**Hand-over after the visit to the school hire firm**

The firm hires out programming kits to schools by the week. It wants a caged quadcopter that pupils fly indoors from their own code. Its units are knocked about by a new class every few days, and its technicians repair them between hires. It would take 300 a year. The price should be middling: well above a toy, well below a survey aircraft.

What they need:

- Fits a crate bay of 400 x 370 x 140 mm with the battery on. Under 1.2 kg without payload.
- Carries a 227 g lesson load. Hovers 15 minutes without it.
- Holds its place in a sports hall, with no satellite signal.
- Turning propellers must stay off any flat wall, floor or table top.
- Survives a wall at walking pace (1.5 m/s), a flat landing at 1.5 m/s with the load on, and a fall from a 0.75 m desk without it.
- From a hover at 1.5 m, the camera sees floor markers from 1.5 m to 5 m ahead.
- Pupils load code over Wi-Fi anywhere in a 20 m hall, and can read a status light from every side.
- Battery, propellers and motors can be changed with hand tools and no soldering.

What it must fit:

- Their lessons run on the Raspberry Pi Compute Module 4 (55 x 40 mm, M2.5 holes at 48 x 33 mm) and the Pi camera module 2 (25 x 24 mm, 2.2 mm holes at 21 x 12.5 mm).
- Their chargers take six-cell lithium packs with an XT60 plug and a seven-way balance plug.

We are a small maker of teaching equipment. The shop has no carbon-fibre sheet, and our printers cannot run soft plastics.

# The design

**What the hall asks of the aircraft**

1. *Lift.* I allow 1.05 kg plus the 0.227 kg load. Hover then needs 1.28 x 9.81 / 4 = 3.1 N per rotor.

2. *Knocks.* A landing at 1.5 m/s, stopped in an assumed 5 mm of foot travel, gives 1.28 x 1.5² / (2 x 0.005) = 290 N on average. I take all of it on one foot as the worst case. The desk fall is far harder: 1.05 x 9.81 x 0.75 = 7.7 J, against 1.4 J for the landing.

**Rotors between two plates**

3. *Cage.* Two flat plates, 32 mm apart on 24 posts, ring the rotors. Moulded ducts would guard them better, but a tool some 350 mm across is too much for 300 a year. Flat plates need only cutter paths.

4. *Propeller size.* I use 5-inch three-blade propellers at 190 x 154 mm centres. The tips sweep 63.7 mm and the rings are bored 143 mm, which leaves 7.8 mm. Six-inch propellers would add 25 mm to the rings and 25 mm to the spacing. The 329 mm side would become 380 mm, over the 370 mm bay.

5. *Motors hang from the upper plate.* Standing them on the lower plate would put the spokes in the fast air below the propellers. Hanging, they leave the lower rings open, so a propeller comes out downward with the cage shut. Motor, hub and nut take 18 + 7 + 6.3 = 31.3 mm. The shaft reaches 32 mm below the upper plate and ends level with the lower plate's top face, 14 mm above the floor.

6. *Plates.* Both are carbon fibre, 2.5 mm above and 2 mm below, cut outside because our shop has no such sheet. Aluminium has about 1.7 times the density and stays bent after a knock. Each motor has two 7.5 mm spokes and one of 11 mm toward the centre. If the wide one alone carried full thrust, its root would see 9.3 x 71.5 / (11 x 2.5² / 6) = 58 MPa, against roughly 450 MPa for carbon with its fibres laid four ways. Thrust is safe; shocks are the weak point. Phenolic laminate, which we could rout ourselves, may crack in a fall above 0.2 m. Before it breaks, carbon takes about 450² / (2 x 45,000) = 2.25 mJ/mm³ and the laminate 100² / (2 x 7,000) = 0.71, so carbon bears 3.2 times the energy. Laminate spokes would also let the motors whirl near hover speed, by an estimated 0.7 mm at the blade tips. Carbon is 45 / 7 = 6.4 times as stiff, which raises the whirling speed 2.5 times, above the 28,000 rpm of full thrust.

7. *Feet under the posts.* Twelve TPU feet clip on the lower rings at outer posts, so a landing load reaches the posts with a lever of only about 7 mm. They stand about 6 mm beyond the upper plate at the sides and 7.5 mm at the ends, and meet an upright wall first, except at a few headings between two feet, where the upper plate leads by up to about 1 mm. A hollow centre foot, 1 mm off the floor, helps once the others give.

**Fifteen minutes in the air**

8. *Pack.* I estimate 245 W in an unladen hover. Six 21700 cells hold 21.6 x 4.2 = 91 Wh; using 80%, that is 18 minutes. Six 18650 cells of 3 Ah hold 65 Wh. Being some 0.12 kg lighter, they would still give about 15 minutes, but with no margin for ageing. A second row of 21700 cells adds 6 x 67 = 402 g and breaks the mass limit. The pack has no cut-out, which would drop the aircraft. Without a fuse, though, a short circuit would burn its leads, so a 60 A fuse on its back stands in the positive lead. The full 45 A is 75% of that rating, which the fuse carries for good. A short circuit through an assumed 0.1 ohm draws 25.2 / 0.1 = 250 A, four times the rating, and melts it within seconds.

9. *Place of the pack.* It stands on the deck at the rotors' centre, in a 20 mm strap. Underneath, it would need legs over 44 mm long even on its side, and would blind the downward sensors. The load rides on top of it, in two straps through four more slots.

10. *Motors.* Each is a bought 2206 outrunner of 1,750 rpm/V, or 0.0055 N m/A, driving the propeller directly.

| Per rotor | Needs | Motor gives |
|---|---|---|
| Loaded hover, 3.1 N | 0.034 N m, 6 A | 0.08 N m rated |
| Full thrust, 9.3 N | 0.10 N m, 18 A | 0.15 N m peak |

The controller has 45 A per channel. The motor plugs carry 15 A, and 30 A briefly. The pack's 45 A limits all four rotors together to about 2.1 times the loaded weight.

**Seeing, thinking and being seen**

11. *One flight board.* Autopilot, sensors and the module's carrier share a 92 x 56 mm board between the rotors. A separate autopilot would have to share the 13.4 mm left under the board with the sensors, plugs and camera ribbon. Grommets keep motor vibration from the sensors. A flow sensor and the range finder look down through a window and hold position without satellites. The computer and the autopilot have separate 5 V supplies, so an overload on one does not pull down the other, though both share the board's own 1.25 A fuse.

12. *Camera angle.* From 1.5 m up, the markers lie 17 to 45 degrees below the horizon. The camera points 30 degrees down; its view of about 48 degrees covers 6 to 54.

13. *Light and radio.* A ring of 45 LEDs surrounds the pack. The Wi-Fi antenna stands on the deck behind it, above the boards. The receiver's whip rises through the upper plate's rear slot, because between two carbon plates it would be shaded.

14. *Leads.* No electronics sit on the lower plate, so no lead runs to it. Motor leads run under the wide spokes, tied 38 mm from the motor's axis, to a plug at the ring. The antenna lead is tied to a board spacer, out of the propellers' reach. The power socket's terminals are shut in by a cover. The upper plate conducts, so a 0.2 mm film and, in front of it, the battery strap part it from the controller's solder joints.

**Making 300 a year**

- Plates: drilled and routed from carbon-fibre sheet by an outside shop; inner corners are rounded for the cutter, and edges smoothed so that they do not chafe the leads.
- Posts, board spacers, bushes: turned from 6061-T6 bar and anodised.
- Feet: injection-moulded in TPU, since we cannot print it. The tools are small.
- Camera panel, light carrier, power cover: printed in PETG, each laid so that its fits print well.
- Heat sink: sawn from extruded 6063-T6, notched and drilled.
- Battery pad: cut from adhesive EPDM sheet.
- Flight board: six-layer FR4.
- Bought: motors, propellers, controller, pack with its fuse, computer, camera, connectors, insulating film, screws.

**Assembly and service**

1. Screw the motors under the upper plate and stick the insulating film there.
2. Solder controller, power socket, capacitor and motor sockets into one loom on the bench. Fit it and the power cover from below.
3. Plug in and tie the motor leads; fit the receiver.
4. Fit posts, spacers, light ring and pad.
5. Press the camera panel on the two front posts.
6. Hang the flight board with its computer; fit the antenna and connect every lead while the cage is open.
7. Clip the feet on the lower plate and screw it to the posts.
8. Insert the cards, then fit propellers, pack and strap.

To change a motor, take off the propeller, part the plug, cut the tie and undo four screws from above. To change a bumper foot, undo the two screws of its post and draw foot and post out sideways together; nothing is unplugged.

**Check against the brief**

| Target | Verdict |
|---|---|
| 400 x 370 x 140 mm | Met as drawn: 362 x 329 x 120 mm; new feet and guards may add 38, 41 and 20 mm at most |
| Under 1.2 kg | Met by estimate without rotor guards: 985 g to 1.05 kg; to be weighed with them |
| 227 g load | Met by calculation without rotor guards; to be flown with them |
| 15 minutes' hover | 18 by estimate without rotor guards; to be tested with them |
| Holding place indoors | Sensors fitted; to be tested |
| Propellers off flat surfaces | Met: tips lie 14.8 mm inside the lower rings' edge, and the blades turn 6 mm above those rings |
| Wall at 1.5 m/s | To be tested; I expect cracks in the plates from about 3.1 m/s |
| Landing at 1.5 m/s, loaded | To be tested; by the energy of a 0.6 m fall, plates estimated good to (2 x 9.81 x 0.6 x 1.05 / 1.28)^0.5 = 3.1 m/s |
| Fall from 0.75 m | **Missed**: the plates may crack above 0.2 x 3.2 x 1.01 / 1.05 = 0.6 m |
| Markers at 1.5 to 5 m | Met by angle |
| Wi-Fi over 20 m | To be tested; the pack shades the antenna forward, and the carbon deck downward |
| Light from every side | Full ring; brightness to be tested |
| Changes without solder | Met, if spare motors come with their plugs fitted |
| Module, camera, chargers | Met: their hole patterns and plugs are used |
| Middling price | Not costed; parts, outside work and assembly have to be priced at 300 a year before release |

Weak spots, all still open:

- The desk fall is the main one. It brings 0.75 / 0.6 = 1.25 times the energy that the plates take by estimate, and more with the rotor guards' mass. Thicker, softer feet must take the rest; their shape has to be worked out and tried in drops.
- Leaning more than about 8 degrees toward a wall at its side, the aircraft touches with the upper plate before the feet. The new feet must reach further out, or the upper plate needs bumpers of its own; how far depends on the lean at 1.5 m/s, which has to be worked out.
- Fingers can still reach the propellers through the gaps, so the pupils' safety is a need missed. Each rotor needs guards above, below and round the side, with openings that keep a child's finger off the blades. Their mass and drag will cost hover time, and the lower ones must come off for a propeller change. The openings have to be worked out against that loss in hover trials: with 18 minutes in hand for 15, the guards may raise the power by less than a fifth.
- Pulling the pack's plug is the only full isolation. I have yet to ask the hire firm whether that will do in class; if not, the battery lead needs a switch.

The model that follows still has open rotors and feet too hard for the desk fall. I will not release it for hire until both are changed.

design.py (build123d, millimetres) builds the pieces and their assembly, and ends with product, the parts list, where each made piece names the folder of its shop programs. Its other words: bodies: what moves as one, the first standing still; joins: how the copies of a body hold; joints: a tree, each at 0 in the pose drawn; flexible: thin and springy; cables: drawn only; order: each copy with the way it comes from, and how far; show: about six seconds of the product at work; yearly: how many are made in a year; spec: the ratings, loads, sizes and flows of such a product; drives: what moves each axis; tools: tool points with their payload; balances: it walks, flies, swims or balances. Part 1 of 2:

FILE: design.py
"""Caged teaching quadcopter, 5-inch class. The camera looks toward -y."""
import math

from build123d import *


# ---- Cage
MOTOR_X, MOTOR_Y = 95, 77
FOOT_HEIGHT = 12
LOWER_T, UPPER_T, GAP = 2, 2.5, 32
Z_LOWER = FOOT_HEIGHT
Z_FLOOR = Z_LOWER + LOWER_T
Z_CEILING = Z_FLOOR + GAP
Z_DECK = Z_CEILING + UPPER_T
RING_BORE, LOWER_RING_R, UPPER_RING_R, POST_CIRCLE_R = 143, 78.5, 80, 75
END_WAIST, SIDE_WAIST, SIDE_BAR = 130, 168.5, 7
CORNER_ANGLE, SIDE_FOOT_ANGLE = 38, -6.5
END_FOOT = (MOTOR_X, MOTOR_Y + POST_CIRCLE_R)
CORNER_FOOT = (MOTOR_X + POST_CIRCLE_R * math.cos(math.radians(CORNER_ANGLE)), MOTOR_Y + POST_CIRCLE_R * math.sin(math.radians(CORNER_ANGLE)))
SIDE_FOOT = (168.4, 59)
END_POST, INNER_POST = (35, 122), (38, 19)
SPOKE_W, MAIN_SPOKE_W, PAD_D, PAD_RELIEF = 7.5, 11, 24, 8
WINDOW_R = 2
LATTICE_Y, LATTICE_CROSS, LATTICE_BAR, LATTICE_ANGLE = (61, 109), 85, 6, 32
END_SLOT = [(-21, 116), (21, 116), (24, 125), (-24, 125)]
NOSE_WINDOW = [(-24, -124), (24, -124), (18, -100), (-18, -100)]
BAY_WINDOW = [(0, 13), (20, 23), (20, 55), (-20, 55), (-20, 23)]
WAIST_WINDOW = [(12, 0), (38, -12.5), (64, 0), (38, 12.5)]
DECK_WINDOW = [(29, 0), (40, -12), (64, 0), (40, 12)]
NOSE_HOLE_Y, NOSE_HOLE_D = -68, 12
M3_HOLE, M25_HOLE, M2_HOLE = 3.2, 2.7, 2.2
POST_D, POST_THREAD, POST_DRILL, TAP_DRILL_M3, EDGE_BREAK = 5, 8, 10.5, 2.5, 0.3

# ---- Feet: rows are height, centre, half length, half width; +x points out of the ring
BUMPER_ROWS = [(-4, -1, 8.5, 8), (-2, -1, 10.3, 8.6), (0, -1, 10.6, 8.4), (2.8, -1, 9.6, 7.2), (5.2, -0.5, 7.3, 5.6), (7, 0, 4.6, 4)]
TOE_ROWS = [(-FOOT_HEIGHT, 6.8, 1.5, 1.1), (-10, 7.2, 2.9, 1.8), (-7, 7.3, 4.3, 2.7), (-3, 7, 5.5, 4.1), (1, 6.4, 5.2, 4.3), (4.2, 4.6, 4.2, 3.3), (6.5, 2.8, 2.4, 2)]
FOOT_BACK, FOOT_THROAT, FOOT_GRIP, HEAD_BORE = 4.2, 3.8, 0.2, 6.2  # throat and bore are FOOT_GRIP under the ring and the post
CENTRE_FOOT_D, CENTRE_SOLE_D, CENTRE_FOOT_H, SOLE_R = 17.5, 13, 11, 1.5  # it clears the floor until the toes give
CENTRE_WALL, CENTRE_SOLE_T, CENTRE_INSIDE_R = 1, 1.2, 0.5
STEM_D, STEM_NECK_D, STEM_BORE, STEM_BORE_FLOOR_D = 6, 5.8, 3.8, 3.5  # STEM_D is its root and the plate's hole
BARBS, BARB_ARC, BARB_D, BARB_TIP_D, BARB_LAND, BARB_H = 2, 60, 6.8, 5.2, 0.6, 3

# ---- Camera
CAMERA_Y, CAMERA_Z, CAMERA_TILT = -122.5, Z_FLOOR + 14, 30
CAMERA = Location((0, CAMERA_Y, CAMERA_Z), (90 + CAMERA_TILT, 0, 0))
CAMERA_HOLES = [(x, y) for x in (-10.5, 10.5) for y in (0, 12.5)]  # Raspberry Pi camera, 21 x 12.5
PANEL_T, PANEL_FLAT, CAMERA_BOSS_H, CAMERA_BOSS_D, CAMERA_PCB_T = 2.5, 22, 1.5, 6, 1
SLEEVE_D, SLEEVE_H, NOTCH_X, LIP_W, LIP_R, ARCH_W, ARCH_H = 9, 7, 21, 32, 1, 54, 3
SLEEVE_BORE, RIBS, RIB_D, RIB_GRIP = 5.5, 3, 2, 0.1  # crush ribs that grip the posts
LENS_BLOCK, CAN_SIZE, CAN_H, CAN_WINDOW = 9.5, 10.5, 5.2, 8.2
CAMERA_BACK = PANEL_T + CAMERA_BOSS_H + CAMERA_PCB_T
RIBBON_W, RIBBON_T, RIBBON_SAG, RIBBON_SLOT, RIBBON_IN, CAMERA_SOCKET_Y = 16, 0.3, Z_FLOOR + 4.5, 1.2, 3.5, -9.5

# ---- Motor, a catalogue 2206 outrunner: z runs from the mounting face toward the propeller
BASE_D, BASE_T, MOTOR_PCD = 23, 4, 16  # "16 x 16" M3 motor mount
SCALLOP_AT, SCALLOP_R = 13.5, 6
TUBE_D, TUBE_TOP, STATOR_SEAT_D, STATOR_Z = 11, 13.5, 12.4, 6.5
BEARING_BORE, BEARING_D, BEARING_W, BEARING_RACE, BEARING_STEP_D = 4, 9, 4, 5.6, 7.8  # 684ZZ
BEARING_Z, JOURNAL_D, PRELOAD_T = (1.5, TUBE_TOP - BEARING_W), BEARING_BORE - 0.01, 0.5
STATOR_D, STATOR_H, SLOTS, TOOTH_W, COIL_T = 22, 6, 12, 1.6, 0.9
POLES, MAGNET_T, MAGNET_H, MAGNET_ARC, MAGNET_Z, COMB_H = 14, 1.35, 7, 21, 6, 1.5
BELL_D, RING_ID, RING_Z, RING_TOP = 27, 25.2, 5.5, 14.5
BELL_TOP, BELL_RIM, BELL_FACE_D, SPIGOT_Z, SPIGOT_ID = 18, 15.8, 13, 13, 23
VENTS, VENT_AT, VENT_D = 6, 9, 4.8
COLLAR_D, COLLAR_Z, SHOULDER_D, PROP_SHAFT_D, THREAD_Z, SHAFT_TOP = 7, (14, 14.8), 5.4, 5, 24, 32
PRESS, GLUE_GAP, SHAFT_END_Z, SHAFT_TAP, SHAFT_DRILL = 0.03, 0.04, BEARING_Z[0] - PRELOAD_T, 6, 8
FINE_BREAK, TAP_DRILL_M25 = 0.2, 2.05

# ---- Propeller, a stock 5 x 3.5 inch: rows are radius, width in plan, sweep, thickness
BLADES, PITCH, ROOT_SLOPE, BLADE_EDGE, BLADE_Z = 3, 89, 0.5, 0.6, 3
HUB_D, HUB_H, HUB_BORE, HUB_CORE_D, HUB_CORE_AT, HUB_CORE_DEPTH = 13, 7, 5.1, 1.6, 4.5, 5
BLADE_ROWS = [(4.5, 7.6, 0, 2.9), (11, 9, 0.3, 2.3), (19, 12, 0.8, 1.8), (28, 14, 1, 1.5), (38, 14.5, 0.7, 1.4), (48, 13, 0, 1.3), (56, 10.5, -1, 1.2), (61, 7.5, -2, 1.1), (63.5, 4, -3, 1)]
Z_PROP = Z_CEILING - BELL_TOP - HUB_H

# ---- Electronics bay
PCB_T, GROMMET_D, GROMMET_WAIST, GROMMET_LIP, GROMMET_FREE_LIP, GROMMET_BORE = 1.6, 6.2, 4, 2, 2.3, 3
BOARD_W, BOARD_L, BOARD_R, BOARD_SPACER_H = 56, 92, 4, 15
BOARD_HOLES = [(x, y) for x in (-23, 23) for y in (-41, 41)]
Z_BOARD_TOP = Z_CEILING - BOARD_SPACER_H - GROMMET_LIP  # all the electronics hang from the upper plate
Z_BOARD = Z_BOARD_TOP - PCB_T
MODULE_Y, MODULE_W, MODULE_L, MODULE_T, MODULE_STACK, PROCESSOR_H = -15, 55, 40, 1.2, 1.5, 2.2  # Raspberry Pi CM4
MODULE_HOLES = [(x, y) for x in (-24, 24) for y in (-16.5, 16.5)]
MODULE_SOCKETS = [(-2.5, -17), (-2.5, 17)]  # pins 101 to 200 and 1 to 100; pins 1 and 101 lie toward +x
UFL_AT, UFL_D, UFL_H, UFL_PLUG_D, UFL_PLUG_H = (23.5, 8), 2, 1.25, 3, 2.5  # U.FL
Z_MODULE = Z_BOARD_TOP + MODULE_STACK
Z_SINK = Z_MODULE + MODULE_T
THERMAL_PAD_T, THERMAL_GAP, SINK_BASE, SINK_RAIL, FINS, FIN_T, FIN_H, FIN_PITCH = 1, 0.7, 1.5, 6.5, 9, 1.2, 4.5, 4.8
SINK_FLANGE = PROCESSOR_H + THERMAL_GAP + SINK_BASE
SINK_NOTCH_X, SINK_NOTCH_W, SINK_NOTCH_R = 16.8, 24, 3
FLOW_AT, RANGE_AT, USB_X, RIBBON_Y, SOCKET_Y = (-6, -24), (7, -24), 13, -39, 45
CARD_X, CARD_Y, CARD_SOCKET, CARD, CARD_OUT = 27, -9.8, (16, 13.9, 1.7), (15, 11, 0.8), 1.6  # microSD; CARD_X is the socket's mouth
GH_PITCH, GH_DEPTH, GH_H, GH_PLUG_OUT = 1.25, 4, 4.2, 2.5  # JST GH
HARNESS_X = {8: 0, 4: -13, 3: 13}
ESC_Y, ESC_W, ESC_L, ESC_SPACER_H = 28, 36, 40, 3
ESC_HOLES = [(x, y) for x in (-10, 10) for y in (-10, 10)]  # 20 x 20 stack
ESC_PAD_X, ESC_PAD_PITCH, ESC_PAD_Y, ESC_POWER_X = 16.5, 4.5, (-12, 5), 4.5
FILM_T, FILM_W, FILM_Y = 0.2, 38, (12.5, 49.5)  # insulates the carbon above the controller, behind the battery strap
Z_ESC = Z_CEILING - FILM_T - ESC_SPACER_H - GROMMET_LIP - PCB_T
POWER_Y, POWER_SCREWS, POWER_PINS, POWER_CUTOUT, POWER_FLANGE, POWER_SHROUD = 72, 20.5, 7.2, (15.7, 8.8), 2, 10  # XT60E1-M
POWER_BODY, CUP_D, CUP_L, POWER_WIRE_D = 2.5, 4.2, 9.5, 3.2
CAPACITOR_D, CAPACITOR_L, CAPACITOR_Y = 10, 16, POWER_Y + 8
RECEIVER_Y, RECEIVER_SIZE, TAPE_T = 106, (19, 12, 3.5), 1
WHIP_Y, WHIP_L = 120, 33  # the receiver's whip rises through the rear slot
Z_POWER, Z_CAPACITOR = Z_CEILING - POWER_FLANGE, Z_CEILING - TAPE_T - CAPACITOR_D / 2
COVER_W, COVER_L, COVER_H, COVER_WALL, COVER_EAR, COVER_PLAY, NUT_WELL = 31, 13, 11.6, 1.6, 5.4, 0.3, 5.3
LIGHT_HOLE, LIGHT_HOLE_D, LIGHT_GROMMET_D, LIGHT_GROMMET_BORE, LIGHT_GROMMET_LIP = (15, 58), 10, 13, 7.5, 1.2  # the bore passes the light plug
ANTENNA_AT, ANTENNA_D, ANTENNA_L, COAX_D = (13, 90), 8, 42, 1.1
SMA_D, SMA_PITCH, SMA_HOLE, SMA_L, SMA_FLATS, SMA_NUT, SMA_IN, SMA_TAIL = 6.35, 0.706, 6.5, 10, 8, 2, 4.5, 8  # RP-SMA, 1/4-36
TIE_AT, TIE_W, TIE_T, TIE_HEAD, MOTOR_WIRE_D = 38, 2.5, 0.9, (3, 4), 1.6
(LEAD_TIE_X, LEAD_TIE_Y), LEAD_TIE_Z = BOARD_HOLES[-1], 37.3  # the antenna lead rises along the rear left board spacer
LEAD_OFFSET, COAX_BEND, COAX_L = (POST_D + COAX_D) / 2, 4, 130
JOINT_AT, JOINT_L, JOINT_W, JOINT_T, JOINT_PITCH, JOINT_NOSE = 73, 7, 11.9, 5.2, 3.5, 4  # MR30 pair at the root of each wide spoke
Z_JOINT = Z_CEILING - TAPE_T - JOINT_T / 2

# ---- Battery and lights
CELL_D, CELL_L, LINK_T = 21.3, 70, 0.3  # 21700
PACK_W, PACK_L, PACK_H, PACK_R, PACK_Y = 44, 74, 67, 11.5, 2
FUSE_SIZE, FUSE_Z, FUSE_STUD_X = (41, 9, 12), 52, 15  # MIDI fuse in a shrink sleeve, on the pack's back
PAD_W, PAD_L, PAD_T = 34, 80, 3
BALANCE_WAYS, BALANCE_PITCH, BALANCE_T, BALANCE_H, BALANCE_Z = 7, 2.5, 4.1, 7.5, 18  # JST XH
Z_PACK = Z_DECK + PAD_T
STRAP_W, STRAP_T, STRAP_SLOT = 20, 1.2, (3.2, 22)
PAYLOAD_SLOT_L, PAYLOAD_STRAP_PITCH = 14, 52  # for two 12 mm straps round the pack and its load
LEDS, LED_SIZE, LED_H, STRIP_W, STRIP_T = 45, 5, 1.6, 12, 0.4
CARRIER_R, CARRIER_WALL, CARRIER_LEDGE, CARRIER_H, LUG_T, LUG_W = 49.5, 1.6, 3, 15.6, 2, 10
BUSH_D, BUSH_FLANGE_D, BUSH_FLANGE_T, BUSH_PLAY = 6, 9, 1, 0.3

# ---- Places. Rotors in order: front right, front left, rear left, rear right
QUARTERS = [(-1, -1), (1, -1), (1, 1), (-1, 1)]
MOTORS = [(i * MOTOR_X, j * MOTOR_Y) for i, j in QUARTERS]
INWARD = [math.degrees(math.atan2(-y, -x)) for x, y in MOTORS]
FEET = [(i * x, j * y, math.degrees(math.atan2(j * math.sin(math.radians(a)), i * math.cos(math.radians(a)))))
        for i, j in QUARTERS for (x, y), a in ((END_FOOT, 90), (CORNER_FOOT, CORNER_ANGLE), (SIDE_FOOT, SIDE_FOOT_ANGLE))]
INNER_POSTS = [(i * INNER_POST[0], j * INNER_POST[1]) for i, j in QUARTERS]
OUTER_POSTS = ([foot[:2] for foot in FEET] + [(i * END_POST[0], j * END_POST[1]) for i, j in QUARTERS]
               + [(i * x, 0) for i in (-1, 1) for x in (MOTOR_X, SIDE_WAIST - SIDE_BAR / 2)])
POSTS = OUTER_POSTS + INNER_POSTS
MOTOR_HOLES = [(x + MOTOR_PCD / 2 * math.cos(math.radians(a + turn)), y + MOTOR_PCD / 2 * math.sin(math.radians(a + turn)))
               for (x, y), a in zip(MOTORS, INWARD) for turn in (45, 135, 225, 315)]
ESC_MOUNTS = [(x, ESC_Y + y) for x, y in ESC_HOLES]
MODULE_MOUNTS = [(x, MODULE_Y + y) for x, y in MODULE_HOLES]
POWER_MOUNTS = [(i * POWER_SCREWS / 2, POWER_Y) for i in (-1, 1)]
ON_BASE = (Align.CENTER, Align.CENTER, Align.MIN)
UNDER = (Align.CENTER, Align.CENTER, Align.MAX)


def turned(points):
    """A half section (radius, z) for revolving about Z."""
    with BuildSketch(Plane.XZ) as section:
        with BuildLine():
            Polyline(*points, close=True)
        make_face()
    return section.sketch


def corners(sketch):
    """The vertices at which a sketch's outline has a kink."""
    found = []
    for vertex in sketch.vertices():
        ways = [edge.tangent_at(t) for edge in sketch.edges() for t in (0, 1) if (edge.position_at(t) - Vector(vertex)).length < 1e-4]
        if len(ways) == 2 and abs(ways[0].dot(ways[1])) < 0.999:
            found.append(vertex)
    return found


def cage_outline(ring_r):
    """Four rings, joined by hollow arcs at the ends and the sides."""
    def hollow_radius(along, across, waist):
        return (along ** 2 + (waist - across) ** 2 - ring_r ** 2) / (2 * (ring_r - waist + across))

    end_r, side_r = hollow_radius(MOTOR_X, MOTOR_Y, END_WAIST), hollow_radius(MOTOR_Y, MOTOR_X, SIDE_WAIST)
    motor = Vector(MOTOR_X, MOTOR_Y)
    end = motor + (Vector(0, END_WAIST + end_r) - motor).normalized() * ring_r
    side = motor + (Vector(SIDE_WAIST + side_r, 0) - motor).normalized() * ring_r
    with BuildSketch() as outline:
        with BuildLine():
            for i in (-1, 1):
                ThreePointArc((-end.X, i * end.Y), (0, i * END_WAIST), (end.X, i * end.Y))
                ThreePointArc((i * side.X, -side.Y), (i * SIDE_WAIST, 0), (i * side.X, side.Y))
            for i, j in QUARTERS:
                ThreePointArc((i * end.X, j * end.Y), (i * MOTOR_X, j * (MOTOR_Y + ring_r)), (i * side.X, j * side.Y))
        make_face()
    return outline.sketch


def side_windows():
    """The three-cornered openings between the rings and the side bars."""
    with BuildSketch() as windows:
        length = SIDE_WAIST - SIDE_BAR - MOTOR_X
        with GridLocations(2 * MOTOR_X + length, 0, 2, 1):
            Rectangle(length, MOTOR_Y + 10)
        with Locations(*MOTORS):
            Circle(LOWER_RING_R, mode=Mode.SUBTRACT)
        fillet(corners(windows), 1.5 * WINDOW_R)
    return windows.sketch


def lattice(end):
    """Four openings round a cross brace, between the rings at the front (-1) or the rear (1)."""
    with BuildSketch() as windows:
        with Locations((0, end * sum(LATTICE_Y) / 2)):
            Rectangle(MOTOR_X, LATTICE_Y[1] - LATTICE_Y[0])
        with Locations(*MOTORS):
            Circle(LOWER_RING_R, mode=Mode.SUBTRACT)
        with Locations((0, end * LATTICE_CROSS)):
            for i in (-1, 1):
                Rectangle(MOTOR_X, LATTICE_BAR, rotation=i * LATTICE_ANGLE, mode=Mode.SUBTRACT)
        fillet(corners(windows), WINDOW_R)
    return windows.sketch


def window(points, turn=0):
    with BuildSketch() as opening:
        Polygon(*points, align=None, rotation=turn)
        fillet(opening.vertices(), WINDOW_R)
    return opening.sketch


def make_lower_plate():
    openings = [side_windows(), lattice(1), window(BAY_WINDOW), window(BAY_WINDOW, 180), window(END_SLOT), window(NOSE_WINDOW), window(WAIST_WINDOW), window(WAIST_WINDOW, 180)]
    outline = cage_outline(LOWER_RING_R)
    with BuildPart() as plate:
        with BuildSketch():
            add(outline)
            with Locations(*MOTORS):
                Circle(RING_BORE / 2, mode=Mode.SUBTRACT)
            add(openings, mode=Mode.SUBTRACT)
            with Locations((0, NOSE_HOLE_Y)):
                Circle(NOSE_HOLE_D / 2, mode=Mode.SUBTRACT)
            with Locations(*POSTS):
                Circle(M3_HOLE / 2, mode=Mode.SUBTRACT)
            Circle(STEM_D / 2, mode=Mode.SUBTRACT)
        extrude(amount=LOWER_T)
    return plate.part


def make_upper_plate():
    with BuildSketch() as ducts:
        with Locations((MOTOR_X, MOTOR_Y)):
            Circle(RING_BORE / 2)
            Circle(PAD_D / 2, mode=Mode.SUBTRACT)
            for (x, y), width in ((END_FOOT, SPOKE_W), (SIDE_FOOT, SPOKE_W), ((0, 0), MAIN_SPOKE_W)):
                Rectangle(POST_CIRCLE_R, width, rotation=math.degrees(math.atan2(y - MOTOR_Y, x - MOTOR_X)), align=(Align.MIN, Align.CENTER), mode=Mode.SUBTRACT)
        fillet(corners(ducts), 1.5 * WINDOW_R)
        mirror(about=Plane.YZ)
        mirror(about=Plane.XZ)
    openings = [ducts.sketch, side_windows(), lattice(-1), window(END_SLOT), window(END_SLOT, 180), window(DECK_WINDOW), window(DECK_WINDOW, 180)]
    outline = cage_outline(UPPER_RING_R)
    with BuildPart() as plate:
        with BuildSketch():
            add(outline)
            add(openings, mode=Mode.SUBTRACT)
            with Locations(*POSTS, *MOTOR_HOLES, *ESC_MOUNTS, *BOARD_HOLES):
                Circle(M3_HOLE / 2, mode=Mode.SUBTRACT)
            with Locations(*MOTORS):
                Circle(PAD_RELIEF / 2, mode=Mode.SUBTRACT)
            with Locations(*[(i * (PACK_W + STRAP_T) / 2, PACK_Y) for i in (-1, 1)]):  # strap slots
                SlotOverall(STRAP_SLOT[1] + 1, STRAP_SLOT[0], rotation=90, mode=Mode.SUBTRACT)
            with Locations((0, PACK_Y)), GridLocations(PACK_W + STRAP_T, PAYLOAD_STRAP_PITCH, 2, 2):  # payload strap slots
                SlotOverall(PAYLOAD_SLOT_L, STRAP_SLOT[0], rotation=90, mode=Mode.SUBTRACT)
            with Locations((0, POWER_Y)):  # XT60E1-M panel cut-out
                RectangleRounded(*POWER_CUTOUT, 1.5, mode=Mode.SUBTRACT)
            with Locations(*POWER_MOUNTS):
                Circle(M25_HOLE / 2, mode=Mode.SUBTRACT)
            with Locations(LIGHT_HOLE):  # way for the light wires
                Circle(LIGHT_HOLE_D / 2, mode=Mode.SUBTRACT)
            with Locations(ANTENNA_AT):  # Wi-Fi antenna
                Circle(SMA_HOLE / 2, mode=Mode.SUBTRACT)
        extrude(amount=UPPER_T)
    return plate.part


def make_post():
    r, c, point = POST_D / 2, EDGE_BREAK, 0.3 * TAP_DRILL_M3
    hole = [(0, POST_DRILL + point), (TAP_DRILL_M3 / 2, POST_DRILL), (TAP_DRILL_M3 / 2, POST_THREAD), (1.5, POST_THREAD), (1.5, 0), (r - c, 0), (r, c)]
    with BuildPart() as post:
        revolve(turned(hole + [(x, GAP - z) for x, z in reversed(hole)]), Axis.Z)
    return post.part


def make_board_spacer():
    with BuildPart() as spacer:
        Cylinder(POST_D / 2, BOARD_SPACER_H, align=ON_BASE)
        chamfer(spacer.edges().filter_by(GeomType.CIRCLE), EDGE_BREAK)
        Hole(1.5)
    return spacer.part


def make_bumper_foot():
    low, high = FOOT_GRIP / 2, LOWER_T - FOOT_GRIP / 2
    with BuildPart() as foot:
        for rows in (BUMPER_ROWS, TOE_ROWS):
            for z, x, length, width in rows:
                with BuildSketch(Plane.XY.offset(z)):
                    with Locations((x, 0)):
                        Ellipse(length, width)
            loft()
        split(bisect_by=Plane.YZ.offset(-FOOT_BACK), keep=Keep.TOP)
        with BuildSketch(Plane.XZ):  # the throat that pinches the ring, with a lead-in
            Polygon((FOOT_THROAT, low), (FOOT_THROAT, high), (0.5 - FOOT_BACK, high), (-0.5 - FOOT_BACK, high + 0.8), (-0.5 - FOOT_BACK, low - 0.8), (0.5 - FOOT_BACK, low), align=None)
        extrude(amount=FOOT_HEIGHT, both=True, mode=Mode.SUBTRACT)
        with Locations((0, 0, LOWER_T / 2)):
            Cylinder((POST_D - FOOT_GRIP) / 2, FOOT_HEIGHT, align=ON_BASE, mode=Mode.SUBTRACT)
            Cylinder(HEAD_BORE / 2, FOOT_HEIGHT, align=UNDER, mode=Mode.SUBTRACT)
    return foot.part


def make_centre_foot():
    seat = CENTRE_FOOT_H + LOWER_T
    top, rim, neck, tip = seat + BARB_H, CENTRE_FOOT_D / 2 - CENTRE_WALL, STEM_NECK_D / 2, BARB_TIP_D / 2
    floor = rim - (CENTRE_FOOT_D - CENTRE_SOLE_D) / 2 * (1 - CENTRE_SOLE_T / CENTRE_FOOT_H)
    with BuildPart() as foot:
        Cone(CENTRE_SOLE_D / 2, CENTRE_FOOT_D / 2, CENTRE_FOOT_H, align=ON_BASE)
        fillet(foot.edges().filter_by(GeomType.CIRCLE).sort_by(Axis.Z)[0], SOLE_R)
        # A cup that folds in a hard landing, while its stem slides up through the plate
        revolve(turned([(0, CENTRE_SOLE_T), (floor, CENTRE_SOLE_T), (rim, CENTRE_FOOT_H), (0, CENTRE_FOOT_H)]), Axis.Z, mode=Mode.SUBTRACT)
        revolve(turned([(STEM_BORE_FLOOR_D / 2, CENTRE_SOLE_T), (STEM_D / 2, CENTRE_SOLE_T), (neck, seat), (neck, seat + BARB_LAND), (tip, top), (STEM_BORE / 2, top)]), Axis.Z)
        fillet(foot.edges().filter_by(GeomType.CIRCLE).filter_by_position(Axis.Z, CENTRE_SOLE_T, CENTRE_SOLE_T), CENTRE_INSIDE_R)
        barb = turned([(tip, seat), (BARB_D / 2, seat), (BARB_D / 2, seat + BARB_LAND), (tip, top)])
        for k in range(BARBS):  # the hollow stem goes oval as they pass the hole
            revolve(barb.rotate(Axis.Z, 360 * k / BARBS), Axis.Z, BARB_ARC)
    return foot.part


def panel_face_y(z):
    return CAMERA_Y - (z - CAMERA_Z) * math.tan(math.radians(CAMERA_TILT))


def make_camera_panel():
    post_x, post_y = END_POST[0], -END_POST[1]
    thick = PANEL_T / math.cos(math.radians(CAMERA_TILT))
    middle, wing = Z_FLOOR + GAP / 2, SLEEVE_D / 2 - 0.2
    upper_edge = cage_outline(UPPER_RING_R)
    with BuildPart() as panel:
        for z in (Z_FLOOR, Z_CEILING):  # a slanted face whose wings twist back to the posts
            y = panel_face_y(z)
            half = [(PANEL_FLAT, y), (post_x, post_y - wing), (post_x, post_y + wing), (PANEL_FLAT, y + thick)]
            with BuildSketch(Plane.XY.offset(z)):
                Polygon(*half, *[(-x, y) for x, y in reversed(half)], align=None)
        loft(ruled=True)
        with BuildSketch(Plane.XZ.offset(-post_y)):  # arch over the nose window
            with Locations((0, Z_FLOOR)):
                RectangleRounded(ARCH_W, 2 * ARCH_H, 2)
        extrude(amount=GAP / 2, both=True, mode=Mode.SUBTRACT)
        with BuildSketch(Plane.YZ) as lip:  # rounded lip in front of the upper plate
            Polygon((panel_face_y(Z_CEILING), Z_CEILING), (panel_face_y(Z_CEILING) + thick, Z_CEILING), (panel_face_y(Z_CEILING) + thick, Z_DECK), (panel_face_y(Z_DECK), Z_DECK), align=None)
            fillet(lip.vertices().sort_by(Axis.X)[0], LIP_R)
        extrude(amount=LIP_W / 2, both=True)
        with BuildSketch(Plane.XY.offset(Z_CEILING)):
            with Locations((0, -0.3)):
                add(upper_edge)
        extrude(amount=UPPER_T, mode=Mode.SUBTRACT)
        with BuildSketch(Plane.XZ.offset(-post_y)):  # the notched ends
            with Locations((-post_x + 1, middle), (post_x - 1, middle)):
                Ellipse(post_x - 1 - NOTCH_X, GAP / 2 - SLEEVE_H + 0.5)
            with Locations((-post_x - 2, middle), (post_x + 2, middle)):
                Rectangle(6, GAP - 2 * SLEEVE_H + 1)
        extrude(amount=GAP / 2, both=True, mode=Mode.SUBTRACT)
        with Locations(*[(i * post_x, post_y, z) for i in (-1, 1) for z in (Z_FLOOR, Z_CEILING - SLEEVE_H)]):
            Cylinder(SLEEVE_D / 2, SLEEVE_H, align=ON_BASE)
        with Locations(*[(i * post_x, post_y, middle) for i in (-1, 1)]):
            Cylinder(SLEEVE_BORE / 2, 2 * GAP, mode=Mode.SUBTRACT)
        with Locations(*[(i * post_x, post_y, z) for i in (-1, 1) for z in (Z_FLOOR + 1, Z_CEILING - SLEEVE_H + 1)]), PolarLocations((POST_D - RIB_GRIP + RIB_D) / 2, RIBS, 90):
            Cylinder(RIB_D / 2, SLEEVE_H - 2, align=ON_BASE)  # crush ribs, behind a plain lead-in at each mouth
        with BuildSketch(Plane(CAMERA).offset(-PANEL_T)):  # bosses for the camera board
            with Locations(*CAMERA_HOLES):
                Circle(CAMERA_BOSS_D / 2)
        extrude(amount=-CAMERA_BOSS_H)
        with BuildSketch(Plane(CAMERA)) as opening:
            with Locations((0, 2.5)):
                RectangleRounded(20, 17, 1.5)
            with Locations((0, 11)):  # a slit stays open above the board
                RectangleRounded(12, 11, 1)
            with Locations(*CAMERA_HOLES):
                Circle(CAMERA_BOSS_D / 2 + 0.3, mode=Mode.SUBTRACT)
                Circle(M2_HOLE / 2)
        extrude(amount=CAMERA_BACK, both=True, mode=Mode.SUBTRACT)
    return panel.part


def make_light_carrier():
    inner = CARRIER_R - CARRIER_WALL
    with BuildPart() as carrier:
        ledge = CARRIER_R + 2 * STRIP_T
        revolve(turned([(inner, 0), (ledge, 0), (ledge, CARRIER_LEDGE), (CARRIER_R, CARRIER_LEDGE), (CARRIER_R, CARRIER_H), (inner, CARRIER_H)]), Axis.Z)
        with BuildSketch():  # lugs round the bushes on the inner posts
            for x, y in INNER_POSTS:
                with Locations((x, y)):
                    Circle(LUG_W / 2)
                    Rectangle(inner + 0.5 - math.hypot(x, y), LUG_W, rotation=math.degrees(math.atan2(y, x)), align=(Align.MIN, Align.CENTER))
                    Circle((BUSH_D + BUSH_PLAY) / 2, mode=Mode.SUBTRACT)
        extrude(amount=LUG_T)
        with Locations(*[Location((x, y, 0), math.degrees(math.atan2(y, x))) for x, y in BOARD_HOLES]):  # room for the heads of the board spacers' screws
            Box(LUG_W, HEAD_BORE + BUSH_PLAY, LUG_T, align=ON_BASE, mode=Mode.SUBTRACT)
    return carrier.part


def make_carrier_bush():
    # Takes the preload of an inner post's screw past the plastic lug
    bore, top, c = M3_HOLE / 2, LUG_T + BUSH_FLANGE_T, EDGE_BREAK
    with BuildPart() as bush:
        revolve(turned([(bore, 0), (BUSH_D / 2 - c, 0), (BUSH_D / 2, c), (BUSH_D / 2, LUG_T), (BUSH_FLANGE_D / 2, LUG_T), (BUSH_FLANGE_D / 2, top), (bore, top)]), Axis.Z)
    return bush.part


def make_battery_pad():
    with BuildPart() as pad:
        with BuildSketch():
            RectangleRounded(PAD_W, PAD_L, 5)
            with Locations(*[(x, y - PACK_Y) for x, y in ESC_MOUNTS[::2]]):
                Circle(3.5, mode=Mode.SUBTRACT)
            with Locations(*[(x, y - PACK_Y + 3) for x, y in ESC_MOUNTS[1::2]]):
                SlotOverall(13, 7, rotation=90, mode=Mode.SUBTRACT)
        extrude(amount=PAD_T)
    return pad.part


def make_motor_base():
    seat, step, tube, c = BEARING_D / 2, BEARING_STEP_D / 2, (TUBE_D - GLUE_GAP) / 2, FINE_BREAK
    lower, upper = BEARING_Z[0] + BEARING_W, BEARING_Z[1]
    with BuildPart() as base:
        revolve(turned([(seat + EDGE_BREAK, 0), (BASE_D / 2, 0), (BASE_D / 2, BASE_T - 0.5), (BASE_D / 2 - 0.5, BASE_T), (STATOR_SEAT_D / 2, BASE_T),
                        (STATOR_SEAT_D / 2, STATOR_Z), (tube, STATOR_Z), (tube, TUBE_TOP - EDGE_BREAK), (tube - EDGE_BREAK, TUBE_TOP), (seat + c, TUBE_TOP),
                        (seat, TUBE_TOP - c), (seat, upper), (step, upper), (step, lower), (seat, lower), (seat, EDGE_BREAK)]), Axis.Z)
        with PolarLocations(SCALLOP_AT, 4):  # ways for air and the leads
            Cylinder(SCALLOP_R, BASE_T, align=ON_BASE, mode=Mode.SUBTRACT)
        with PolarLocations(MOTOR_PCD / 2, 4, 45):
            Cylinder(1.5, BASE_T, align=ON_BASE, mode=Mode.SUBTRACT)
    return base.part


def make_motor_bell():
    bore, spigot, c = PROP_SHAFT_D / 2, (RING_ID - GLUE_GAP) / 2, EDGE_BREAK
    with BuildPart() as bell:
        revolve(turned([(bore, BELL_TOP), (BELL_FACE_D / 2, BELL_TOP), (BELL_D / 2, BELL_RIM), (BELL_D / 2, RING_TOP), (spigot, RING_TOP), (spigot, SPIGOT_Z + c),
                        (spigot - c, SPIGOT_Z), (SPIGOT_ID / 2, SPIGOT_Z), (SPIGOT_ID / 2, COLLAR_Z[1]),
                        (bore + c, COLLAR_Z[1]), (bore, COLLAR_Z[1] + c)]), Axis.Z)
        with Locations((0, 0, BELL_TOP)), PolarLocations(VENT_AT, VENTS):
            Hole(VENT_D / 2)
        with BuildSketch(Plane.XY.offset(SPIGOT_Z)):  # the comb that spaces the magnets
            with PolarLocations((spigot - c + SPIGOT_ID / 2) / 2, POLES, (MAGNET_ARC + 360 / POLES) / 2):
                Rectangle(0.7, math.radians(360 / POLES - MAGNET_ARC) * SPIGOT_ID / 2 - GLUE_GAP)
        extrude(amount=-COMB_H)
    return bell.part


def make_flux_ring():
    with BuildPart() as ring:
        c = FINE_BREAK
        revolve(turned([(RING_ID / 2, RING_Z), (BELL_D / 2 - c, RING_Z), (BELL_D / 2, RING_Z + c), (BELL_D / 2, RING_TOP), (RING_ID / 2 + c, RING_TOP), (RING_ID / 2, RING_TOP - c)]), Axis.Z)
    return ring.part


def make_motor_shaft():
    journal, stub = JOURNAL_D / 2, PROP_SHAFT_D / 2
    tap, drill = SHAFT_END_Z + SHAFT_TAP, SHAFT_END_Z + SHAFT_DRILL
    with BuildPart() as shaft:
        revolve(turned([(0, drill + 0.6), (TAP_DRILL_M25 / 2, drill), (TAP_DRILL_M25 / 2, tap), (1.25, tap), (1.25, SHAFT_END_Z), (journal - FINE_BREAK, SHAFT_END_Z), (journal, SHAFT_END_Z + FINE_BREAK),
                        (journal, TUBE_TOP), (SHOULDER_D / 2, TUBE_TOP), (SHOULDER_D / 2, COLLAR_Z[0]), (COLLAR_D / 2, COLLAR_Z[0]), (COLLAR_D / 2, COLLAR_Z[1]),
                        (stub, COLLAR_Z[1]), (stub, SHAFT_TOP - 0.6), (stub - 0.6, SHAFT_TOP), (0, SHAFT_TOP)]), Axis.Z)
    return shaft.part


def make_stator_core():
    with BuildPart() as core:
        with BuildSketch(Plane.XY.offset(STATOR_Z)):
            Circle(STATOR_D / 2)
            Circle(STATOR_D / 2 - 0.7, mode=Mode.SUBTRACT)
            with PolarLocations(STATOR_D / 2, SLOTS, 180 / SLOTS):
                Rectangle(2, 1.3, mode=Mode.SUBTRACT)
            with PolarLocations(STATOR_D / 2 - 2.5, SLOTS):
                Rectangle(4.2, TOOTH_W)
            Circle(TUBE_D / 2 + 1.2)
            Circle(TUBE_D / 2, mode=Mode.SUBTRACT)
        extrude(amount=STATOR_H)
    return core.part


def make_stator_winding():
    with BuildPart() as winding:
        with BuildSketch(*[Plane.YZ.rotated((0, 0, 360 * k / SLOTS)).offset(7) for k in range(SLOTS)]):
            with Locations((0, STATOR_Z + STATOR_H / 2)):
                RectangleRounded(TOOTH_W + 2 * COIL_T, STATOR_H + 3 * COIL_T, 1.2)
                Rectangle(TOOTH_W, STATOR_H, mode=Mode.SUBTRACT)
        extrude(amount=3)
        revolve(turned([(8, 4.8), (9.5, 4.8), (9.5, 5.6), (8, 5.6)]), Axis.Z)  # the links between the coils
        with Locations((10, 0, 3.8)):  # the sleeve where the three leads start
            Box(2, 5.4, 2.6)
    return winding.part


def make_magnet():
    with BuildPart() as magnet:
        revolve(turned([(RING_ID / 2 - MAGNET_T, MAGNET_Z), (RING_ID / 2 - GLUE_GAP / 2, MAGNET_Z), (RING_ID / 2 - GLUE_GAP / 2, MAGNET_Z + MAGNET_H), (RING_ID / 2 - MAGNET_T, MAGNET_Z + MAGNET_H)]), Axis.Z, MAGNET_ARC)
    return magnet.part


def make_sleeve(outer, inner, height):
    with BuildPart() as sleeve:
        Cylinder(outer / 2, height, align=ON_BASE)
        Hole(inner / 2)
    return sleeve.part


def make_preload_washer():
    return make_sleeve(BEARING_RACE, BEARING_BORE, PRELOAD_T)


def chord_line(row, hand):
    """Trailing and leading edge (y, z) of a blade at one row; hand 1 turns anticlockwise seen from above."""
    radius, width, sweep, _ = row
    rise = width * min(PITCH / (2 * math.pi * radius), ROOT_SLOPE)
    return [Vector(hand * (sweep + i * width / 2), BLADE_Z + i * rise / 2) for i in (-1, 1)]


def make_propeller(hand):
    land = Vector(0, BLADE_EDGE / 2)
    with BuildPart() as blade:
        for row in BLADE_ROWS:
            tail, nose = chord_line(row, hand)
            crown = tail + (nose - tail) * 0.6 - land + Vector(0, row[3])
            with BuildSketch(Plane.YZ.offset(row[0])):
                with BuildLine():
                    Polyline(tail + land, tail - land, nose - land, nose + land)
                    Spline(nose + land, crown, tail + land)
                make_face()
        loft()
    with BuildPart() as propeller:
        r, draft = HUB_D / 2, 0.08
        revolve(turned([(HUB_BORE / 2 + draft, 0), (r - draft, 0), (r, BLADE_Z), (r - draft, HUB_H), (HUB_BORE / 2, HUB_H)]), Axis.Z)
        with PolarLocations(0, BLADES):
            add(blade.part)
        with PolarLocations(HUB_CORE_AT, 2 * BLADES, 30):
            Cone(HUB_CORE_D / 2 + draft, HUB_CORE_D / 2, HUB_CORE_DEPTH, align=ON_BASE, mode=Mode.SUBTRACT)
    return propeller.part


def make_propeller_ccw():
    return make_propeller(1)


def make_propeller_cw():
    return make_propeller(-1)


def make_flight_board():
    with BuildPart() as board:
        with BuildSketch():
            RectangleRounded(BOARD_W, BOARD_L, BOARD_R)
            with Locations(*BOARD_HOLES):
                Circle(GROMMET_WAIST / 2, mode=Mode.SUBTRACT)
            with Locations(*MODULE_MOUNTS):
                Circle(M25_HOLE / 2, mode=Mode.SUBTRACT)
        extrude(amount=PCB_T)
    return board.part


def make_heat_sink():
    with BuildPart() as sink:
        with BuildSketch(Plane.XZ):
            Rectangle(MODULE_W, SINK_FLANGE, align=(Align.CENTER, Align.MIN))
            Rectangle(MODULE_W - 2 * SINK_RAIL, SINK_FLANGE - SINK_BASE, align=(Align.CENTER, Align.MIN), mode=Mode.SUBTRACT)
            with Locations((0, SINK_FLANGE + FIN_H / 2)), GridLocations(FIN_PITCH, 0, FINS, 1):
                Rectangle(FIN_T, FIN_H)
        extrude(amount=MODULE_L / 2, both=True)
        with BuildSketch():  # a notch bares the module's antenna and its socket, whichever way round the sink goes on
            with GridLocations(MODULE_W, 0, 2, 1):
                RectangleRounded(MODULE_W - 2 * SINK_NOTCH_X, SINK_NOTCH_W, SINK_NOTCH_R)
        extrude(amount=SINK_FLANGE + FIN_H, mode=Mode.SUBTRACT)
        with Locations(*MODULE_HOLES):
            Hole(M25_HOLE / 2)
    return sink.part


def make_compute_module():
    with BuildPart() as module:
        with BuildSketch():
            RectangleRounded(MODULE_W, MODULE_L, 3.5)
            with Locations(*MODULE_HOLES):
                Circle(M25_HOLE / 2, mode=Mode.SUBTRACT)
        extrude(amount=MODULE_T)
        for x, y, size in ((0, 0, (15, 15, PROCESSOR_H)), (-14.5, 0, (10, 14.5, 1)), (14.5, -5, (11, 13, 1.6)), (12, 11, (6, 6, 0.9)), (-4, 13, (6, 6, 0.9))):
            with Locations((x, y, MODULE_T)):
                Box(*size, align=ON_BASE)
        with Locations((*UFL_AT, MODULE_T)):
            Cylinder(UFL_D / 2, UFL_H, align=ON_BASE)
        with Locations(*MODULE_SOCKETS):
            Box(21, 1.8, 1, align=UNDER)
    return module.part


def make_module_socket():
    with BuildPart() as socket:  # Hirose DF40C-100DS
        Box(22.6, 3, MODULE_STACK, align=ON_BASE)
        with Locations((0, 0, MODULE_STACK)):
            Box(21, 1.8, 1, align=UNDER, mode=Mode.SUBTRACT)
    return socket.part


def make_antenna_plug():
    with BuildPart() as plug:
        Cylinder(UFL_PLUG_D / 2, UFL_PLUG_H, align=ON_BASE)
        Cylinder((UFL_D - PRESS) / 2, UFL_H, align=ON_BASE, mode=Mode.SUBTRACT)
    return plug.part


def make_antenna_socket():
    """RP-SMA bulkhead jack; its hexagon bears on the panel at z = 0."""
    with BuildPart() as socket:
        with BuildSketch():
            RegularPolygon(SMA_FLATS / 2, 6, major_radius=False, rotation=30)
        extrude(amount=-SMA_NUT)
        Cylinder(SMA_D / 2, SMA_L, align=ON_BASE)
        Cylinder(1.5, SMA_TAIL, align=UNDER)
    return socket.part


def make_antenna():
    with BuildPart() as antenna:
        Cone(ANTENNA_D / 2, ANTENNA_D / 2 - 0.8, ANTENNA_L, align=ON_BASE)
        fillet(antenna.edges().filter_by(GeomType.CIRCLE).sort_by(Axis.Z)[-1], 2)
        Cylinder(SMA_D / 2, SMA_IN, align=ON_BASE, mode=Mode.SUBTRACT)
    return antenna.part


def make_card_socket():
    """Push-push microSD socket; it hangs under z = 0 and its mouth, at x = 0, faces +x."""
    with BuildPart() as socket:
        Box(*CARD_SOCKET, align=(Align.MAX, Align.CENTER, Align.MAX))
        with Locations((0, 0, -CARD_SOCKET[2] / 2)):
            Box(CARD[0] - CARD_OUT, CARD[1] - PRESS, CARD[2] - PRESS, align=(Align.MAX, Align.CENTER, Align.CENTER), mode=Mode.SUBTRACT)
    return socket.part


def make_memory_card():
    with BuildPart() as card:
        with Locations((CARD_OUT, 0, -CARD_SOCKET[2] / 2)):
            Box(*CARD, align=(Align.MAX, Align.CENTER, Align.CENTER))
    return card.part


def make_block(x, y, z):
    with BuildPart() as block:
        Box(x, y, z, align=ON_BASE)
    return block.part


def gh_width(ways):
    return (ways - 1) * GH_PITCH + 2.5


def make_socket(ways):
    """JST GH side-entry socket; its mouth is at y = 0 and faces +y."""
    with BuildPart() as socket:
        Box(gh_width(ways) + 2, GH_DEPTH, GH_H, align=(Align.CENTER, Align.MAX, Align.MIN))
        with Locations((0, 0, GH_H / 2)):
            Box(gh_width(ways), GH_DEPTH - 1, GH_H - 1.2, align=(Align.CENTER, Align.MAX, Align.CENTER), mode=Mode.SUBTRACT)
    return socket.part


def make_plug(ways):
    with BuildPart() as plug:
        with Locations((0, 0, GH_H / 2)):
            Box(gh_width(ways) + PRESS, GH_DEPTH - 1, GH_H - 1.2 + PRESS, align=(Align.CENTER, Align.MAX, Align.CENTER))
            Box(gh_width(ways) + 1, GH_PLUG_OUT, GH_H - 0.6, align=(Align.CENTER, Align.MIN, Align.CENTER))
    return plug.part


def make_ribbon_socket():
    """15-way socket for a ribbon of 1 mm pitch; it hangs under z = 0 and its mouth faces -y."""
    with BuildPart() as socket:
        Box(21, 5.5, 2.5, align=(Align.CENTER, Align.MIN, Align.MAX))
        with Locations((0, 0, -RIBBON_SLOT)):
            Box(RIBBON_W, RIBBON_IN, RIBBON_T - PRESS, align=(Align.CENTER, Align.MIN, Align.CENTER), mode=Mode.SUBTRACT)
    return socket.part


def make_ribbon():
    start, down = CAMERA * Pos(0, CAMERA_SOCKET_Y + RIBBON_IN, -CAMERA_BACK - RIBBON_SLOT), math.radians(CAMERA_TILT)
    y, z, level = start.position.Y, start.position.Z, Z_BOARD - RIBBON_SLOT
    with BuildPart() as ribbon:
        with BuildLine(Plane.YZ) as run:
            FilletPolyline((y, z), (y + (z - RIBBON_SAG) * math.tan(down), RIBBON_SAG), (-80, RIBBON_SAG), (-56, level), (RIBBON_Y + RIBBON_IN, level), radius=6)
        with BuildSketch(Plane((0, RIBBON_Y + RIBBON_IN, level), x_dir=(1, 0, 0), z_dir=(0, 1, 0))):
            Rectangle(RIBBON_W, RIBBON_T)
        sweep(path=run.wire())
    return ribbon.part


def make_camera_board():
    socket = make_ribbon_socket()
    with BuildPart() as board:
        with BuildSketch(Plane.XY.offset(-CAMERA_BACK)):
            with Locations((0, 2.5)):
                RectangleRounded(25, 24, 2)
            with Locations(*CAMERA_HOLES):
                Circle(M2_HOLE / 2, mode=Mode.SUBTRACT)
        extrude(amount=CAMERA_PCB_T)
        with Locations((0, CAMERA_SOCKET_Y, -CAMERA_BACK)):
            add(socket)
    return board.part


def make_camera_lens():
    with BuildPart() as lens:
        with BuildSketch(Plane.XY.offset(CAMERA_PCB_T - CAMERA_BACK)):
            RectangleRounded(LENS_BLOCK, LENS_BLOCK, 1)
        extrude(amount=4.5)
        with Locations((0, 0, 0.5)):
            Cylinder(3.6, 1.2, align=ON_BASE)
        with Locations((0, 0, 1.7)):
            Cone(1, 2.4, 0.8, align=UNDER, mode=Mode.SUBTRACT)
    return lens.part


def make_camera_can():
    """The metal frame round the lens."""
    with BuildPart() as can:
        with BuildSketch(Plane.XY.offset(CAMERA_PCB_T - CAMERA_BACK)):
            RectangleRounded(CAN_SIZE, CAN_SIZE, 1.5)
            RectangleRounded(LENS_BLOCK, LENS_BLOCK, 1, mode=Mode.SUBTRACT)
        extrude(amount=4.5)
        with BuildSketch(Plane.XY.offset(0.5)):
            RectangleRounded(CAN_SIZE, CAN_SIZE, 1.5)
            RectangleRounded(CAN_WINDOW, CAN_WINDOW, 2.8, mode=Mode.SUBTRACT)
        extrude(amount=CAN_H - 4.5)
    return can.part


def make_camera_flex():
    """The sensor's flexible lead and its plug, above the lens."""
    with BuildPart() as flex:
        with BuildSketch(Plane.XY.offset(CAMERA_PCB_T - CAMERA_BACK)):
            with Locations((0, CAN_SIZE / 2)):
                Rectangle(8, 5, align=(Align.CENTER, Align.MIN))
        extrude(amount=1.2)
        with BuildSketch(Plane.XY.offset(CAMERA_PCB_T - CAMERA_BACK)):
            with Locations((0, 11.5)):
                RectangleRounded(9, 4, 0.5)
        extrude(amount=2)
    return flex.part


def make_flow_sensor():
    with BuildPart() as sensor:
        Box(6, 6, 2.3, align=UNDER)
        Cylinder(2, 4.5, align=UNDER)
    return sensor.part


def make_range_finder():
    with BuildPart() as sensor:
        Box(12.4, 7.6, 5.5, align=UNDER)
        with GridLocations(6, 0, 2, 1):
            Cylinder(2.3, 7.5, align=UNDER)
    return sensor.part


def make_usb_socket():
    with BuildPart() as socket:  # USB-C receptacle
        with BuildSketch(Plane.XZ):
            with Locations((0, 1.6)):
                RectangleRounded(8.9, 3.2, 1.2)
        extrude(amount=-7.3)
        with BuildSketch(Plane.XZ):
            with Locations((0, 1.6)):
                RectangleRounded(8.3, 2.6, 1)
                Rectangle(6.7, 0.7, mode=Mode.SUBTRACT)
        extrude(amount=-6.2, mode=Mode.SUBTRACT)
    return socket.part


def make_speed_controller():
    with BuildPart() as controller:
        with BuildSketch():
            RectangleRounded(ESC_W, ESC_L, 2)
            with Locations(*ESC_HOLES):
                Circle(GROMMET_WAIST / 2, mode=Mode.SUBTRACT)
        extrude(amount=PCB_T)
        with Locations((0, 0, PCB_T)):  # 24 transistors and four controllers
            with GridLocations(4, 4, 6, 2), Locations((0, 0)):
                Box(3.3, 3.3, 1, align=ON_BASE)
            with GridLocations(6, 20, 2, 2):
                Box(4, 4, 1, align=ON_BASE)
        with GridLocations(4, 4, 6, 2):
            Box(3.3, 3.3, 1, align=UNDER)
        with Locations(*[(i * ESC_PAD_X, y + k * ESC_PAD_PITCH, PCB_T) for i in (-1, 1) for y in ESC_PAD_Y for k in (-1, 0, 1)]):  # motor pads
            Box(3, 2.5, 0.3, align=ON_BASE)
        with Locations(*[(i * ESC_POWER_X, ESC_L / 2 - 2.5, PCB_T) for i in (-1, 1)]):  # battery pads
            Box(5, 5, 0.3, align=ON_BASE)
    return controller.part


def make_grommet(outer, hole, inner, panel, lip):
    """The panel lies between z = 0 and z = panel."""
    bore, r, waist = inner / 2, outer / 2, hole / 2
    with BuildPart() as grommet:
        revolve(turned([(bore, -lip), (r, -lip), (r, 0), (waist, 0), (waist, panel), (r, panel), (r, panel + lip), (bore, panel + lip)]), Axis.Z)
    return grommet.part


def power_outline(width, depth):
    """The XT60's keyed outline: two corners are cut off."""
    with BuildSketch() as outline:
        Rectangle(width, depth)
        chamfer(outline.vertices().group_by(Axis.X)[0], depth / 4)
        fillet(outline.vertices().group_by(Axis.X)[-1], 1.4)
    return outline.sketch

def make_power_socket():
    with BuildPart() as socket:
        with BuildSketch():
            RectangleRounded(27, 11.5, 3)
            with GridLocations(POWER_SCREWS, 0, 2, 1):
                Circle(M25_HOLE / 2, mode=Mode.SUBTRACT)
        extrude(amount=POWER_FLANGE)
        with BuildSketch(Plane.XY.offset(-POWER_BODY)):
            add(power_outline(15.2, 8.4))
        extrude(amount=POWER_BODY + POWER_SHROUD)
        with BuildSketch(Plane.XY.offset(POWER_SHROUD)):
            add(power_outline(13.4, 6.4))
            with GridLocations(POWER_PINS, 0, 2, 1):
                Circle(1.75, mode=Mode.SUBTRACT)
        extrude(amount=-7.5, mode=Mode.SUBTRACT)
        with GridLocations(POWER_PINS, 0, 2, 1):  # solder cups
            Cylinder(CUP_D / 2, CUP_L, align=UNDER)
    return socket.part


def make_power_cover():
    # Shuts in the battery terminals and cradles the capacitor; z = 0 bears on the socket's flange
    trough, axis = CAPACITOR_D + COVER_PLAY, Z_CAPACITOR - Z_POWER
    end = CAPACITOR_Y - POWER_Y + CAPACITOR_L + COVER_PLAY
    with BuildPart() as cover:
        with BuildSketch():
            RectangleRounded(COVER_W, COVER_L, 3)
            Rectangle(trough + 2 * COVER_WALL, end + COVER_WALL, align=(Align.CENTER, Align.MIN))
        extrude(amount=-COVER_H)
        Box(*POWER_CUTOUT, POWER_BODY + COVER_PLAY, align=UNDER, mode=Mode.SUBTRACT)
        Box(POWER_PINS + CUP_D + 2 * COVER_PLAY, POWER_CUTOUT[1], COVER_H - COVER_WALL, align=UNDER, mode=Mode.SUBTRACT)
        with BuildSketch(Plane.XZ):  # the capacitor's trough
            with Locations((0, axis - trough / 2 + COVER_PLAY / 2)):
                SlotOverall(2 * trough, trough, rotation=90, align=(Align.MIN, Align.CENTER))
        extrude(amount=-end, mode=Mode.SUBTRACT)
        with BuildSketch(Plane.XZ):  # the leads' ways are open at the top, so that the cover goes on after soldering
            with Locations((0, axis)), GridLocations(POWER_PINS, 0, 2, 1):
                Circle(POWER_WIRE_D / 2 + COVER_PLAY)
                Rectangle(POWER_WIRE_D + 2 * COVER_PLAY, trough, align=(Align.CENTER, Align.MIN))
        extrude(amount=COVER_L, mode=Mode.SUBTRACT)
        with BuildSketch(Plane.XY.offset(-COVER_EAR)):  # wells that hold the nuts from turning
            with GridLocations(POWER_SCREWS, 0, 2, 1):
                RegularPolygon(NUT_WELL / 2, 6, major_radius=False, rotation=30)
        extrude(amount=-COVER_H, mode=Mode.SUBTRACT)
        with GridLocations(POWER_SCREWS, 0, 2, 1):
            Hole(M25_HOLE / 2)
    return cover.part


def make_power_plug():
    with BuildPart() as plug:
        with BuildSketch():
            add(power_outline(15.2, 8.4))
        extrude(amount=9)
        with BuildSketch():
            add(power_outline(13.4, 6.4))
            with GridLocations(POWER_PINS, 0, 2, 1):
                Circle(1.75, mode=Mode.SUBTRACT)
        extrude(amount=-7)
    return plug.part


def joint_outline(wall=0.0):
    """The MR30's keyed outline: one end is pointed."""
    with BuildSketch(Plane.YZ) as outline:
        Rectangle(JOINT_W - 2 * wall, JOINT_T - 2 * wall)
        chamfer(outline.vertices().group_by(Axis.X)[0], 1.4)
    return outline.sketch


def make_motor_socket():
    body, nose = joint_outline(), joint_outline(0.7)
    with BuildPart() as socket:
        extrude(body, JOINT_L, dir=(1, 0, 0))
        extrude(nose, JOINT_NOSE, dir=(-1, 0, 0))
    return socket.part


def make_motor_plug():
    body, shroud = joint_outline(), joint_outline(0.7 + PRESS / 2)
    with BuildPart() as plug:
        extrude(body, JOINT_L, dir=(-1, 0, 0))
        extrude(shroud, JOINT_NOSE, dir=(-1, 0, 0), mode=Mode.SUBTRACT)
    return plug.part


def make_insulating_film():
    with BuildPart() as film:
        with BuildSketch():
            with Locations((0, sum(FILM_Y) / 2)):
                Rectangle(FILM_W, FILM_Y[1] - FILM_Y[0])
            with Locations(*ESC_MOUNTS):
                Circle(M3_HOLE / 2, mode=Mode.SUBTRACT)
        extrude(amount=-FILM_T)
    return film.part


def make_capacitor():
    with BuildPart() as capacitor:
        with BuildSketch(Plane.XZ):
            Circle(CAPACITOR_D / 2)
        extrude(amount=-CAPACITOR_L)
        fillet(capacitor.edges().filter_by(GeomType.CIRCLE), 0.6)
        with BuildSketch(Plane.XZ):
            with GridLocations(POWER_PINS, 0, 2, 1):
                Circle(0.4)
        extrude(amount=CAPACITOR_Y - POWER_Y - CUP_D / 2)
        with Locations(*[(i * POWER_PINS / 2, POWER_Y - CAPACITOR_Y, 0) for i in (-1, 1)]):  # solder on the socket's cups
            Box(2.4, CUP_D / 2 + 0.8, 2.4, align=(Align.CENTER, Align.MIN, Align.CENTER))
            Cylinder(CUP_D / 2, CAPACITOR_D, mode=Mode.SUBTRACT)
    return capacitor.part


def make_receiver():
    with BuildPart() as receiver:
        Box(*RECEIVER_SIZE, align=UNDER)
        fillet(receiver.edges().filter_by(Axis.X), 1)
        with Locations((-5, WHIP_Y - RECEIVER_Y, -2.3)):  # whip antenna: aft, then up past the carbon plate
            Box(1, WHIP_Y - RECEIVER_Y - 5, 1, align=(Align.CENTER, Align.MAX, Align.MIN))
            Cylinder(0.6, WHIP_L, align=ON_BASE)
    return receiver.part


def make_cable_tie():
    with BuildPart() as tie:
        loop = [(-MAIN_SPOKE_W / 2, UPPER_T), (-MAIN_SPOKE_W / 2, 0), (-3, -MOTOR_WIRE_D - 0.2), (3, -MOTOR_WIRE_D - 0.2), (MAIN_SPOKE_W / 2, 0), (MAIN_SPOKE_W / 2, UPPER_T)]
        with BuildSketch(Plane.YZ):
            Polygon(*loop, align=None)
            offset(amount=TIE_T)
            with Locations((MAIN_SPOKE_W / 2 + 1.5, UPPER_T / 2 + 0.6)):
                Rectangle(*TIE_HEAD)
            Polygon(*loop, align=None, mode=Mode.SUBTRACT)
        extrude(amount=TIE_W / 2, both=True)
    return tie.part


def make_lead_tie():
    # Holds the antenna lead to a board spacer, out of the propeller's reach
    angle = math.acos((POST_D - COAX_D) / 2 / LEAD_OFFSET)
    ways = [Vector(-math.cos(angle), j * math.sin(angle)) for j in (-1, 1)]
    on_spacer, on_lead = [way * POST_D / 2 for way in ways], [Vector(-LEAD_OFFSET, 0) + way * COAX_D / 2 for way in ways]
    with BuildSketch() as loop:
        with BuildLine():
            ThreePointArc(on_spacer[0], (POST_D / 2, 0), on_spacer[1])
            ThreePointArc(on_lead[0], (-LEAD_OFFSET - COAX_D / 2, 0), on_lead[1])
            for ends in zip(on_spacer, on_lead):
                Line(*ends)
        make_face()
    with BuildPart() as tie:
        with BuildSketch():
            add(loop.sketch)
            offset(amount=TIE_T)
            with Locations((POST_D / 2, 0)):
                Rectangle(*TIE_HEAD, align=(Align.MIN, Align.CENTER))
            add(loop.sketch, mode=Mode.SUBTRACT)
        extrude(amount=TIE_W / 2, both=True)
    return tie.part


CELLS = [(i * CELL_D / 2, PACK_H / 2 + k * CELL_D) for i in (-1, 1) for k in (-1, 0, 1)]
SERIES = [(2, 1), (0, 3), (4, 5), (1, 0), (3, 4)]  # nickel links, three in front and two behind


def link_place(k):
    (x0, z0), (x1, z1) = (CELLS[n] for n in SERIES[k])
    return Location(((x0 + x1) / 2, (CELL_L + LINK_T) / 2 * (-1 if k < 3 else 1), (z0 + z1) / 2), (0, 0 if z0 == z1 else 90, 0))


def make_cell_link():
    with BuildPart() as link:
        Box(CELL_D + 8, LINK_T, 8)
    return link.part


def make_battery_cap():
    with BuildPart() as cap:
        with BuildSketch(Plane.XZ.offset(-CELL_L / 2 - LINK_T)):
            with Locations((0, PACK_H / 2)):
                RectangleRounded(2 * CELL_D, 3 * CELL_D, CELL_D / 2 - 0.1)
        extrude(amount=CELL_L / 2 + LINK_T - PACK_L / 2)
    return cap.part


def make_battery_sleeve():
    with BuildPart() as sleeve:
        with BuildSketch(Plane.XZ):
            RectangleRounded(PACK_W, PACK_H, PACK_R, align=(Align.CENTER, Align.MIN))
        extrude(amount=PACK_L / 2, both=True)
        fillet(sleeve.faces().sort_by(Axis.Y)[0].edges(), 2.5)
        with BuildSketch(Plane.YZ.offset(-PACK_W / 2 - 4)):  # where the balance wires lie under the sleeve
            with Locations((8 - PACK_L / 2, 45)):
                SlotOverall(22, 9, rotation=90)
        extrude(amount=4)
        fillet(sleeve.faces().sort_by(Axis.X)[0].edges(), 3)
        with BuildSketch(Plane.XZ.offset(CELL_L / 2 + LINK_T)):
            with Locations((0, PACK_H / 2)):
                RectangleRounded(2 * CELL_D, 3 * CELL_D, CELL_D / 2 - 0.1)
        extrude(amount=-PACK_L, mode=Mode.SUBTRACT)
    return sleeve.part
